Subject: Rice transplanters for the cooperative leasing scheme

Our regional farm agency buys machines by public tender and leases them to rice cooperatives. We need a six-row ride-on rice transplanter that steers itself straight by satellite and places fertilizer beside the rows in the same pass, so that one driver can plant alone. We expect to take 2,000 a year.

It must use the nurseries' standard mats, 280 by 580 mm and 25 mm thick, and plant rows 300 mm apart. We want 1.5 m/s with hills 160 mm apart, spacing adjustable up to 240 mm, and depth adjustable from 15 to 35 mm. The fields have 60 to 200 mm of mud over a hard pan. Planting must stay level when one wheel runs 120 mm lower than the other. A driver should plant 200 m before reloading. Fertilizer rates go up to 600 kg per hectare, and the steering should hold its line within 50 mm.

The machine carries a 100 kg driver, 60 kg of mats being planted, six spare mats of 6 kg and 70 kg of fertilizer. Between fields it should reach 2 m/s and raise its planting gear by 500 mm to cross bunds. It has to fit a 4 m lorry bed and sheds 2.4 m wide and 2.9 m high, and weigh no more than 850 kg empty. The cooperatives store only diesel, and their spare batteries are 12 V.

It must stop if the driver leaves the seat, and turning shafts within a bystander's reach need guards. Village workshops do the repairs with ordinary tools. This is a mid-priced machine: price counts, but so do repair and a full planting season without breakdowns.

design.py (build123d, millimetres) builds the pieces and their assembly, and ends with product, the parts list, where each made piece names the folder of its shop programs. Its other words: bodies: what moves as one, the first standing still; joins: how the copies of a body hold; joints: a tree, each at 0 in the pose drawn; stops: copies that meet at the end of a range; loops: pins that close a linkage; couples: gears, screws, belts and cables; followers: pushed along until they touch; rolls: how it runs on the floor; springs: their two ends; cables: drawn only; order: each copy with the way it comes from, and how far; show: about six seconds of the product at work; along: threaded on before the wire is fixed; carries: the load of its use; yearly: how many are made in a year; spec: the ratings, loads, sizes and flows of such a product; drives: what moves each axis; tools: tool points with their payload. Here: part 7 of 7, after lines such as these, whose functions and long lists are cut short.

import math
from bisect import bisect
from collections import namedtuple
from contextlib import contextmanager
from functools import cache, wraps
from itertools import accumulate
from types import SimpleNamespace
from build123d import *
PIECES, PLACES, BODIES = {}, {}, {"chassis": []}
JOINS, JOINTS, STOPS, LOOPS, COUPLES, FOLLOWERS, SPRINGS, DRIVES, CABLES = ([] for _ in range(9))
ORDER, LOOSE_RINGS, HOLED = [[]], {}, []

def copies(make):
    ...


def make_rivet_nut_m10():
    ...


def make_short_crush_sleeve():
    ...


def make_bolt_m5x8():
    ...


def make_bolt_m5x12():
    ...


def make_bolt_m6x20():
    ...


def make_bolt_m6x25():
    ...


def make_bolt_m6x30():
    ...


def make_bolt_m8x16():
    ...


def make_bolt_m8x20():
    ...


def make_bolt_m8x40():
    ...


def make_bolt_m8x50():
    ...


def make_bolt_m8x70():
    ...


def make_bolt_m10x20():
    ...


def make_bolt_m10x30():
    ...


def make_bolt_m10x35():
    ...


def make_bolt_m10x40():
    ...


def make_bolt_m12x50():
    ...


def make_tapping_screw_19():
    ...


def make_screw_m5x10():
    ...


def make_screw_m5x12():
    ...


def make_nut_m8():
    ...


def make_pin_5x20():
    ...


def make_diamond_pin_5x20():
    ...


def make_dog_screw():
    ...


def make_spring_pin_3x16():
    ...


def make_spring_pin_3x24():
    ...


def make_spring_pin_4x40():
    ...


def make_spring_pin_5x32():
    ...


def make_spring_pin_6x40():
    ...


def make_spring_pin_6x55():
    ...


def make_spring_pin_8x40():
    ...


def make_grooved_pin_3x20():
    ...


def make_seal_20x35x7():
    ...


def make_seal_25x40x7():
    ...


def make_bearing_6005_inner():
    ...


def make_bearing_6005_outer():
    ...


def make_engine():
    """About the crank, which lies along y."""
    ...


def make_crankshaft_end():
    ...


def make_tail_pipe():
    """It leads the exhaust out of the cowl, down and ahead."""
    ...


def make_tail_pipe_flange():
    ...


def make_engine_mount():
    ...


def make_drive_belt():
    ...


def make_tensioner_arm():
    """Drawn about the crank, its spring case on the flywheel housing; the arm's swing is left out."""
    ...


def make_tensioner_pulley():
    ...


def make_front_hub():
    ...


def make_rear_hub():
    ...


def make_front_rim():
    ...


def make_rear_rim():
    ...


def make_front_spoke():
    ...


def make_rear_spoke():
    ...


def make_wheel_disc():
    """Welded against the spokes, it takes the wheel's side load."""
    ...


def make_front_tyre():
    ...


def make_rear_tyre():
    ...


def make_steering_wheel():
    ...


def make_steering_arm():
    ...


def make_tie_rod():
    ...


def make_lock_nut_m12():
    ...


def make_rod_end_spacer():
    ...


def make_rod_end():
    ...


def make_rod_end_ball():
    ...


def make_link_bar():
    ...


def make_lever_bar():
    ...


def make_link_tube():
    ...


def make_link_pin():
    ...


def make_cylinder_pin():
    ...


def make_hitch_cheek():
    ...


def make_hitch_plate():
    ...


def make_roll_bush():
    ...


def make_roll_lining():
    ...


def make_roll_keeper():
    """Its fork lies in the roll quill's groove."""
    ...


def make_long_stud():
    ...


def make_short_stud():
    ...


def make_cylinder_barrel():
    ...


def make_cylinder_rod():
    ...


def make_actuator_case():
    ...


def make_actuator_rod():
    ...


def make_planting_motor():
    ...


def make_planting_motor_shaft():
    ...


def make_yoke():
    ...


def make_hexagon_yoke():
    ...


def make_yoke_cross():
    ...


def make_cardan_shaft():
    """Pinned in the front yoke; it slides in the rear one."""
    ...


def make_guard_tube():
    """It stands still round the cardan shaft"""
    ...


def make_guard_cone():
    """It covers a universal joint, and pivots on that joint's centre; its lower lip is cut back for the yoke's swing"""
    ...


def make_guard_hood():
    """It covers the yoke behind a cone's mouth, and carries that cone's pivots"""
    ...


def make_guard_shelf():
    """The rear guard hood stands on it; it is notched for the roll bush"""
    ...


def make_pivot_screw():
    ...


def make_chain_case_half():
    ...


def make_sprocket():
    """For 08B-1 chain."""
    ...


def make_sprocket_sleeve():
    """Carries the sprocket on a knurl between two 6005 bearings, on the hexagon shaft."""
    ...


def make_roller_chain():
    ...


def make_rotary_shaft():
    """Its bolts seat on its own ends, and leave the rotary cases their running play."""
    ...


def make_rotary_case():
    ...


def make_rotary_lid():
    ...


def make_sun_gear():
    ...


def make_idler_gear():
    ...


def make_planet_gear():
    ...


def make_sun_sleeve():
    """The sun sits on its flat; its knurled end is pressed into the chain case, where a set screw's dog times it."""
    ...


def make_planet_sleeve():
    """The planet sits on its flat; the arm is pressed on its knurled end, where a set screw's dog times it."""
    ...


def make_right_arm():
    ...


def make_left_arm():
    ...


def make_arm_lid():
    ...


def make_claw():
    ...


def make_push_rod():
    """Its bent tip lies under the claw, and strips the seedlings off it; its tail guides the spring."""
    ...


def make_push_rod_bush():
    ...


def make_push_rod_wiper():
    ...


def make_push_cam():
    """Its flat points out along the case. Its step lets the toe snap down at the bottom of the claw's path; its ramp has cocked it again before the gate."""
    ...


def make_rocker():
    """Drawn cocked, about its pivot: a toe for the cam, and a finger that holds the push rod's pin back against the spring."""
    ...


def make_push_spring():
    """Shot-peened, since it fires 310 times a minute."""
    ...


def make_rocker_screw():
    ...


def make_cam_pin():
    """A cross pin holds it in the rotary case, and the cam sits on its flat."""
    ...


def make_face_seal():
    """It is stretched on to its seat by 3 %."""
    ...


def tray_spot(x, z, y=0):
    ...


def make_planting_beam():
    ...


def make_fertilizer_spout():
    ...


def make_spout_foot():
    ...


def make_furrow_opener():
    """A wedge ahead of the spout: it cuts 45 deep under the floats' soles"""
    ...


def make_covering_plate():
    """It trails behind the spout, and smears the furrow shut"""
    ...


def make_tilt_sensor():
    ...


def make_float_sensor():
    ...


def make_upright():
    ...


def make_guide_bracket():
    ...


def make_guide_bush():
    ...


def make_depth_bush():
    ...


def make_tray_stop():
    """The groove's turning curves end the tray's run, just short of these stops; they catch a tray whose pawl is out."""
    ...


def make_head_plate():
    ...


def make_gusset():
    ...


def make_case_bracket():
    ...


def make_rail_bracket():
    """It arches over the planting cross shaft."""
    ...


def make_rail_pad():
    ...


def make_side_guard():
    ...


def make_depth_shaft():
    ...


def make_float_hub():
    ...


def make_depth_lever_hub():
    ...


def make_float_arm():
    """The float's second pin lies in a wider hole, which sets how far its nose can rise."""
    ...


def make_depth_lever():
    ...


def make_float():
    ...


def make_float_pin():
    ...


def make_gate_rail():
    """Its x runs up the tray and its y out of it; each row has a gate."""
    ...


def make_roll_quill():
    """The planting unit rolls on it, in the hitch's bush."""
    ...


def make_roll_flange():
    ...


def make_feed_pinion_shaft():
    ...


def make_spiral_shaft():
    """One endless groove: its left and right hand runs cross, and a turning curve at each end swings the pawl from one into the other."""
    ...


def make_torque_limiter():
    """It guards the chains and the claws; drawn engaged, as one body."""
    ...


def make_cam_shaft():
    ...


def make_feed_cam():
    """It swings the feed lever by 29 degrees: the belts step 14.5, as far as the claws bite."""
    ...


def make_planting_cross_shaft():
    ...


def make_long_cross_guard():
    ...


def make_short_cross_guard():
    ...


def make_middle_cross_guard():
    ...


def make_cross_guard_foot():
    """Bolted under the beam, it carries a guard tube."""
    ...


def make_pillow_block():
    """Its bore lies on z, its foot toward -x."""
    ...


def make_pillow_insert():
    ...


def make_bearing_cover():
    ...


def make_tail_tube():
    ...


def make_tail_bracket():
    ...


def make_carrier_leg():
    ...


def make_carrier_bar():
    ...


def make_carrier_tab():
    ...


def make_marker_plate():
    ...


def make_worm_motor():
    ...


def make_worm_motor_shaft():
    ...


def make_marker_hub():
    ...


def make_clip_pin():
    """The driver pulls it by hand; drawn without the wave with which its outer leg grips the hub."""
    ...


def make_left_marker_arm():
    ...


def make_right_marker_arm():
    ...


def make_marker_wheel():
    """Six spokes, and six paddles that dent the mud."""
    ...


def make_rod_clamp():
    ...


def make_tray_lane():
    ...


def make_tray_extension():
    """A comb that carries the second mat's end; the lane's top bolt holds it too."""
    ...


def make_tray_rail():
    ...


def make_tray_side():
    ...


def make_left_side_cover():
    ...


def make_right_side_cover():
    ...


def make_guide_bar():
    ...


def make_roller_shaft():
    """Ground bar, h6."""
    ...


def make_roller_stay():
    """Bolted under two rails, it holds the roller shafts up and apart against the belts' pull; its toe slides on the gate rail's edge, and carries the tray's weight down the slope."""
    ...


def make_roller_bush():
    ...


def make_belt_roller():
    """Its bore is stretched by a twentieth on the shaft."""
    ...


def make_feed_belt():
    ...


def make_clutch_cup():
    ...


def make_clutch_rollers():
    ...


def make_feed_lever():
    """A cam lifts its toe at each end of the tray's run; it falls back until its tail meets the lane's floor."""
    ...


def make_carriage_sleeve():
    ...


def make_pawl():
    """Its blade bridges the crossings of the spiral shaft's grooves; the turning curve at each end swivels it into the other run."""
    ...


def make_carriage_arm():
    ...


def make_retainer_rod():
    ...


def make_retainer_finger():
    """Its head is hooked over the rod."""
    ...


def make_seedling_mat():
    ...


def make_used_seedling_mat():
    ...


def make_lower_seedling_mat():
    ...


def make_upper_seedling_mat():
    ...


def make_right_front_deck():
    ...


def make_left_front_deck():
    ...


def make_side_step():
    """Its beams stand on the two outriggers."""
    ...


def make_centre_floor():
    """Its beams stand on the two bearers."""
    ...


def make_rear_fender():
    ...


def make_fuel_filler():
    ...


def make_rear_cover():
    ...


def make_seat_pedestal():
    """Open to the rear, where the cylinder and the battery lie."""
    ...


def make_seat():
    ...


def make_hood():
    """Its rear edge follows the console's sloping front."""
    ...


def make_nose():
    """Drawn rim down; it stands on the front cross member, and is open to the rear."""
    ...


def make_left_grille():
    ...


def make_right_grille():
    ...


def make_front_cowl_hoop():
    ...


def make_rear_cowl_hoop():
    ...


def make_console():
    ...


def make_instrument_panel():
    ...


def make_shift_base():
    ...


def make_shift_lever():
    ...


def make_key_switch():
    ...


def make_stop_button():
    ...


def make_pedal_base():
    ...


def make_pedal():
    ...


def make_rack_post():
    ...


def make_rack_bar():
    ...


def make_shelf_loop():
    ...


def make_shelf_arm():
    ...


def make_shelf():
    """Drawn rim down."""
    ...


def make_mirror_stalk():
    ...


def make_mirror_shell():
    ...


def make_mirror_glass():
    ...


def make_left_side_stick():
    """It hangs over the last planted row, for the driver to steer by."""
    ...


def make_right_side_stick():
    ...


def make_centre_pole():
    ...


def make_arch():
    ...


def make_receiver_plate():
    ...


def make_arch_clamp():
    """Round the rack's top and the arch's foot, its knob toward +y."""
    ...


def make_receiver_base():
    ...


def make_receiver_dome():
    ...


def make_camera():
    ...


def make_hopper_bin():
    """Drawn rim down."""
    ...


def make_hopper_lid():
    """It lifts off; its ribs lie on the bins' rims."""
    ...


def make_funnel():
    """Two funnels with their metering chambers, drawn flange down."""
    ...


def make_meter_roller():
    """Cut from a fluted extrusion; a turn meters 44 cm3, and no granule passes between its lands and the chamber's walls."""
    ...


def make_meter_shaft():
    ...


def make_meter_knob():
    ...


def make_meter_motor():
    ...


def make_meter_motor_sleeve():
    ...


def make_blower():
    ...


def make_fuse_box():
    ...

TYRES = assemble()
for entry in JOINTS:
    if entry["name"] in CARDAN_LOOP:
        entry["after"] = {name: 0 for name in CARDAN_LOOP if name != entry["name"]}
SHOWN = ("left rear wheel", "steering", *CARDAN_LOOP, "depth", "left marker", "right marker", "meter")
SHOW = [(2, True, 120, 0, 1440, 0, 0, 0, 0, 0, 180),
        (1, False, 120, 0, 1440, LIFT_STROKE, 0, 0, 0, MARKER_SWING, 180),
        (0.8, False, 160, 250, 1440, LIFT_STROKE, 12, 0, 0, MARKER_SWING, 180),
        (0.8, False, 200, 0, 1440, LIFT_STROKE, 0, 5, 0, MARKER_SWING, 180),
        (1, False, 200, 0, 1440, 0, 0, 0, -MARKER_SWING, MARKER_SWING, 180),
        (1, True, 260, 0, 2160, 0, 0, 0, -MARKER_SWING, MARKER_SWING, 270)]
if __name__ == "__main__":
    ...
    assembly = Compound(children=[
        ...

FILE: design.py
        *copies(make_steering_arm),  # Steering arm
        *copies(make_rod_end_spacer),  # Rod end spacer
        *copies(make_tie_rod),  # Tie rod
        *copies(make_rod_end),  # Rod end
        *copies(make_rod_end_ball),  # Rod end ball
        *copies(make_lock_nut_m12),  # Lock nut M12
        *copies(make_bolt_m12x50),  # Bolt M12x50
        *copies(make_engine_mount),  # Engine mount
        *copies(make_engine),  # Engine
        *copies(make_crankshaft_end),  # Crankshaft end
        *copies(make_tensioner_arm),  # Tensioner arm
        *copies(make_tensioner_pulley),  # Tensioner pulley
        *copies(make_bolt_m10x30),  # Bolt M10x30
        *copies(make_tail_pipe_flange),  # Tail pipe flange
        *copies(make_tail_pipe),  # Tail pipe
        *copies(make_bolt_m8x20),  # Bolt M8x20
        *copies(make_bolt_m10x40),  # Bolt M10x40
        *copies(make_drive_belt),  # Drive belt
        *copies(make_fuse_box),  # Fuse box
        *copies(make_link_tube),  # Link tube
        *copies(make_link_bar),  # Link bar
        *copies(make_link_pin),  # Link pin
        *copies(make_spring_pin_5x32),  # Spring pin 5x32
        *copies(make_planting_motor),  # Planting motor
        *copies(make_planting_motor_shaft),  # Planting motor shaft
        *copies(make_cardan_shaft),  # Cardan shaft
        *copies(make_hexagon_yoke),  # Hexagon yoke
        *copies(make_yoke_cross),  # Yoke cross
        *copies(make_yoke),  # Yoke
        *copies(make_spring_pin_6x40),  # Spring pin 6x40
        *copies(make_guard_tube),  # Guard tube
        *copies(make_guard_cone),  # Guard cone
        *copies(make_guard_hood),  # Guard hood
        *copies(make_pivot_screw),  # Pivot screw
        *copies(make_lever_bar),  # Lever bar
        *copies(make_cylinder_barrel),  # Cylinder barrel
        *copies(make_cylinder_rod),  # Cylinder rod
        *copies(make_cylinder_pin),  # Cylinder pin
        *copies(make_hitch_plate),  # Hitch plate
        *copies(make_roll_bush),  # Roll bush
        *copies(make_guard_shelf),  # Guard shelf
        *copies(make_long_stud),  # Long stud
        *copies(make_hitch_cheek),  # Hitch cheek
        *copies(make_roll_lining),  # Roll lining
        *copies(make_planting_beam),  # Planting beam
        *copies(make_gusset),  # Gusset
        *copies(make_head_plate),  # Head plate
        *copies(make_short_stud),  # Short stud
        *copies(make_case_bracket),  # Case bracket
        *copies(make_rail_bracket),  # Rail bracket
        *copies(make_rail_pad),  # Rail pad
        *copies(make_upright),  # Upright
        *copies(make_guide_bracket),  # Guide bracket
        *copies(make_tray_stop),  # Tray stop
        *copies(make_side_guard),  # Side guard
        *copies(make_marker_plate),  # Marker plate
        *copies(make_rivet_nut_m10),  # Rivet nut M10
        *copies(make_guide_bush),  # Guide bush
        *copies(make_worm_motor),  # Worm motor
        *copies(make_worm_motor_shaft),  # Worm motor shaft
        *copies(make_spout_foot),  # Spout foot
        *copies(make_fertilizer_spout),  # Fertilizer spout
        *copies(make_furrow_opener),  # Furrow opener
        *copies(make_covering_plate),  # Covering plate
        *copies(make_tilt_sensor),  # Tilt sensor
        *copies(make_float_sensor),  # Float sensor
        *copies(make_depth_bush),  # Depth bush
        *copies(make_float_hub),  # Float hub
        *copies(make_float_arm),  # Float arm
        *copies(make_depth_lever_hub),  # Depth lever hub
        *copies(make_depth_lever),  # Depth lever
        *copies(make_depth_shaft),  # Depth shaft
        *copies(make_actuator_case),  # Actuator case
        *copies(make_actuator_rod),  # Actuator rod
        *copies(make_roll_quill),  # Roll quill
        *copies(make_roll_flange),  # Roll flange
        *copies(make_feed_pinion_shaft),  # Feed pinion shaft
        *copies(make_spiral_shaft),  # Spiral shaft
        *copies(make_torque_limiter),  # Torque limiter
        *copies(make_spring_pin_8x40),  # Spring pin 8x40
        *copies(make_carriage_sleeve),  # Carriage sleeve
        *copies(make_carriage_arm),  # Carriage arm
        *copies(make_pawl),  # Pawl
        *copies(make_spring_pin_4x40),  # Spring pin 4x40
        *copies(make_bolt_m10x20),  # Bolt M10x20
        *copies(make_chain_case_half),  # Chain case half
        *copies(make_seal_25x40x7),  # Seal 25x40x7
        *copies(make_sprocket_sleeve),  # Sprocket sleeve
        *copies(make_sprocket),  # Sprocket
        *copies(make_bearing_6005_inner),  # Bearing 6005 inner
        *copies(make_bearing_6005_outer),  # Bearing 6005 outer
        *copies(make_roller_chain),  # Roller chain
        *copies(make_bolt_m6x30),  # Bolt M6x30
        *copies(make_rotary_shaft),  # Rotary shaft
        *copies(make_rotary_case),  # Rotary case
        *copies(make_sun_sleeve),  # Sun sleeve
        *copies(make_sun_gear),  # Sun gear
        *copies(make_face_seal),  # Face seal
        *copies(make_pin_5x20),  # Pin 5x20
        *copies(make_diamond_pin_5x20),  # Diamond pin 5x20
        *copies(make_cam_pin),  # Cam pin
        *copies(make_spring_pin_3x16),  # Spring pin 3x16
        *copies(make_idler_gear),  # Idler gear
        *copies(make_planet_sleeve),  # Planet sleeve
        *copies(make_planet_gear),  # Planet gear
        *copies(make_rotary_lid),  # Rotary lid
        *copies(make_seal_20x35x7),  # Seal 20x35x7
        *copies(make_bolt_m6x20),  # Bolt M6x20
        *copies(make_left_arm),  # Left arm
        *copies(make_push_rod_bush),  # Push rod bush
        *copies(make_push_rod_wiper),  # Push rod wiper
        *copies(make_dog_screw),  # Dog screw
        *copies(make_push_cam),  # Push cam
        *copies(make_rocker),  # Rocker
        *copies(make_rocker_screw),  # Rocker screw
        *copies(make_push_spring),  # Push spring
        *copies(make_push_rod),  # Push rod
        *copies(make_grooved_pin_3x20),  # Grooved pin 3x20
        *copies(make_arm_lid),  # Arm lid
        *copies(make_bolt_m5x12),  # Bolt M5x12
        *copies(make_claw),  # Claw
        *copies(make_bolt_m5x8),  # Bolt M5x8
        *copies(make_right_arm),  # Right arm
        *copies(make_long_cross_guard),  # Long cross guard
        *copies(make_cross_guard_foot),  # Cross guard foot
        *copies(make_short_cross_guard),  # Short cross guard
        *copies(make_middle_cross_guard),  # Middle cross guard
        *copies(make_planting_cross_shaft),  # Planting cross shaft
        *copies(make_cam_shaft),  # Cam shaft
        *copies(make_feed_cam),  # Feed cam
        *copies(make_spring_pin_6x55),  # Spring pin 6x55
        *copies(make_pillow_block),  # Pillow block
        *copies(make_pillow_insert),  # Pillow insert
        *copies(make_bolt_m10x35),  # Bolt M10x35
        *copies(make_bearing_cover),  # Bearing cover
        *copies(make_float),  # Float
        *copies(make_float_pin),  # Float pin
        *copies(make_tail_tube),  # Tail tube
        *copies(make_tail_bracket),  # Tail bracket
        *copies(make_carrier_leg),  # Carrier leg
        *copies(make_carrier_bar),  # Carrier bar
        *copies(make_carrier_tab),  # Carrier tab
        *copies(make_marker_hub),  # Marker hub
        *copies(make_left_marker_arm),  # Left marker arm
        *copies(make_rod_clamp),  # Rod clamp
        *copies(make_spring_pin_3x24),  # Spring pin 3x24
        *copies(make_marker_wheel),  # Marker wheel
        *copies(make_clip_pin),  # Clip pin
        *copies(make_right_marker_arm),  # Right marker arm
        *copies(make_gate_rail),  # Gate rail
        *copies(make_roller_shaft),  # Roller shaft
        *copies(make_belt_roller),  # Belt roller
        *copies(make_feed_lever),  # Feed lever
        *copies(make_clutch_cup),  # Clutch cup
        *copies(make_clutch_rollers),  # Clutch rollers
        *copies(make_feed_belt),  # Feed belt
        *copies(make_tray_rail),  # Tray rail
        *copies(make_roller_stay),  # Roller stay
        *copies(make_bolt_m6x25),  # Bolt M6x25
        *copies(make_tray_side),  # Tray side
        *copies(make_roller_bush),  # Roller bush
        *copies(make_bolt_m8x16),  # Bolt M8x16
        *copies(make_tray_extension),  # Tray extension
        *copies(make_tray_lane),  # Tray lane
        *copies(make_guide_bar),  # Guide bar
        *copies(make_right_side_cover),  # Right side cover
        *copies(make_left_side_cover),  # Left side cover
        *copies(make_used_seedling_mat),  # Used seedling mat
        *copies(make_lower_seedling_mat),  # Lower seedling mat
        *copies(make_upper_seedling_mat),  # Upper seedling mat
        *copies(make_retainer_rod),  # Retainer rod
        *copies(make_retainer_finger),  # Retainer finger
        *copies(make_roll_keeper),  # Roll keeper
        *copies(make_screw_m5x12),  # Screw M5x12
        *copies(make_rear_hub),  # Rear hub
        *copies(make_rear_spoke),  # Rear spoke
        *copies(make_rear_rim),  # Rear rim
        *copies(make_wheel_disc),  # Wheel disc
        *copies(make_rear_tyre),  # Rear tyre
        *copies(make_front_hub),  # Front hub
        *copies(make_front_spoke),  # Front spoke
        *copies(make_front_rim),  # Front rim
        *copies(make_front_tyre),  # Front tyre
        *copies(make_nose),  # Nose
        *copies(make_console),  # Console
        *copies(make_instrument_panel),  # Instrument panel
        *copies(make_screw_m5x10),  # Screw M5x10
        *copies(make_shift_base),  # Shift base
        *copies(make_shift_lever),  # Shift lever
        *copies(make_key_switch),  # Key switch
        *copies(make_stop_button),  # Stop button
        *copies(make_hood),  # Hood
        *copies(make_front_cowl_hoop),  # Front cowl hoop
        *copies(make_tapping_screw_19),  # Tapping screw 19
        *copies(make_rear_cowl_hoop),  # Rear cowl hoop
        *copies(make_left_grille),  # Left grille
        *copies(make_right_grille),  # Right grille
        *copies(make_bolt_m8x50),  # Bolt M8x50
        *copies(make_steering_wheel),  # Steering wheel
        *copies(make_centre_pole),  # Centre pole
        *copies(make_nut_m8),  # Nut M8
        *copies(make_rear_cover),  # Rear cover
        *copies(make_seat_pedestal),  # Seat pedestal
        *copies(make_seat),  # Seat
        *copies(make_centre_floor),  # Centre floor
        *copies(make_left_front_deck),  # Left front deck
        *copies(make_right_front_deck),  # Right front deck
        *copies(make_pedal_base),  # Pedal base
        *copies(make_pedal),  # Pedal
        *copies(make_side_step),  # Side step
        *copies(make_rear_fender),  # Rear fender
        *copies(make_fuel_filler),  # Fuel filler
        *copies(make_blower),  # Blower
        *copies(make_meter_motor),  # Meter motor
        *copies(make_meter_motor_sleeve),  # Meter motor sleeve
        *copies(make_funnel),  # Funnel
        *copies(make_meter_roller),  # Meter roller
        *copies(make_hopper_bin),  # Hopper bin
        *copies(make_meter_shaft),  # Meter shaft
        *copies(make_meter_knob),  # Meter knob
        *copies(make_hopper_lid),  # Hopper lid
        *copies(make_rack_post),  # Rack post
        *copies(make_rack_bar),  # Rack bar
        *copies(make_shelf_loop),  # Shelf loop
        *copies(make_shelf_arm),  # Shelf arm
        *copies(make_mirror_stalk),  # Mirror stalk
        *copies(make_left_side_stick),  # Left side stick
        *copies(make_short_crush_sleeve),  # Short crush sleeve
        *copies(make_bolt_m8x40),  # Bolt M8x40
        *copies(make_shelf),  # Shelf
        *copies(make_seedling_mat),  # Seedling mat
        *copies(make_mirror_shell),  # Mirror shell
        *copies(make_mirror_glass),  # Mirror glass
        *copies(make_right_side_stick),  # Right side stick
        *copies(make_arch),  # Arch
        *copies(make_receiver_plate),  # Receiver plate
        *copies(make_receiver_base),  # Receiver base
        *copies(make_receiver_dome),  # Receiver dome
        *copies(make_camera),  # Camera
        *copies(make_bolt_m8x70),  # Bolt M8x70
        *copies(make_arch_clamp),  # Arch clamp
    ])

product = {
    "name": "Six-row ride-on rice transplanter",
    "yearly": 2000,
    "pieces": PIECES, "bodies": BODIES, "joins": JOINS, "joints": JOINTS, "stops": STOPS, "loops": LOOPS, "couples": COUPLES, "followers": FOLLOWERS, "springs": SPRINGS,
    "drives": DRIVES,
    "rolls": {"along": [-1, 0, 0], "wheels": TYRES, "driven_by": "left rear wheel"},
    "tools": [{"on": "Tray lane-3", "at": tray_spot(600, 15), "payload_kg": 60}],
    "carries": [{"on": ["Seat-1"], "newtons": 1000}, {"on": ["Boarding step-1"], "newtons": 1000}, {"on": [f"Shelf-{k}" for k in range(1, 7)], "newtons": 360},
                {"on": [f"Hopper bin-{k}" for k in (1, 2, 3)], "newtons": 700}],
    "spec": {"grams": 750000, "volts": 12},
    # Oil: transmission case -> strainer -> pump 11 cc, 33 l/min -> valve block -> steering 4 l/min first, then planting motor 20 l/min and lift 6.5 l/min -> filter -> cooler -> case.
    # Brake: pedal -> Bowden cable -> the hydrostatic unit's lever, which centres the swash plate and then applies the disc brake; the pedal's latch parks.
    # Rails: battery 12 V 44 Ah and alternator 40 A -> 60 A main fuse -> fuse box; the starter has its own 25 mm2 lead.
    #   Key switch, stop button and seat relay, in series, hold the main contactor and the engine's fuel valve: any one of them cuts every drive.
    #   The pedal's switch bridges the seat relay there while the brake is on, and locks out the start while it is off.
    #   The seat relay's second contact, which nothing bridges, holds the drive contactor behind the main one. It feeds the controller's outputs, steering motor, swash plate servo and blower;
    #   after a cut the controller keeps its outputs off until the driver commands them anew.
    #   Fuse box -> controller J1: 12 V 25 A from the drive contactor to Q1 to Q24, and 12 V 1 A from the main contactor to the regulator U1, which gives 5 V 0.3 A to the processor and the sensors.
    #   Fuse box -> steering motor (own CAN driver and encoder, 30 A), swash plate servo (CAN, 5 A), panel, receiver and camera (CAN, 2 A).
    #   Fuse box -> 20 A fuse -> blower relay -> blower, 15 A; switch Q4 -> J4 -> controller loom -> the relay's coil.
    # Bridges Q5 to Q20, 3.5 A behind a resettable fuse each -> J2 -> planting loom -> junction box -> roll actuator, depth actuator, left and right marker motor.
    #   All four are self-locking; the marker motors' limit switches end their 50 degree swing.
    # Bridge Q21 to Q24, 3.5 A behind a resettable fuse -> J3 -> fertilizer loom -> meter motor.
    # Switches Q1 to Q3, 1.2 A -> J4 -> valve loom -> raise, lower and planting coils; without current the lock valve holds the lift.
    # J5: roll and depth potentiometers, tilt and float sensors (planting loom); shift lever, steering angle and CAN (console loom); planting and meter speed.
    "cables": CABLES,
    "order": ORDER[0],
    "show": [{"move": dict(zip(SHOWN, values)), "seconds": seconds, "steady": steady} for seconds, steady, *values in SHOW],
}
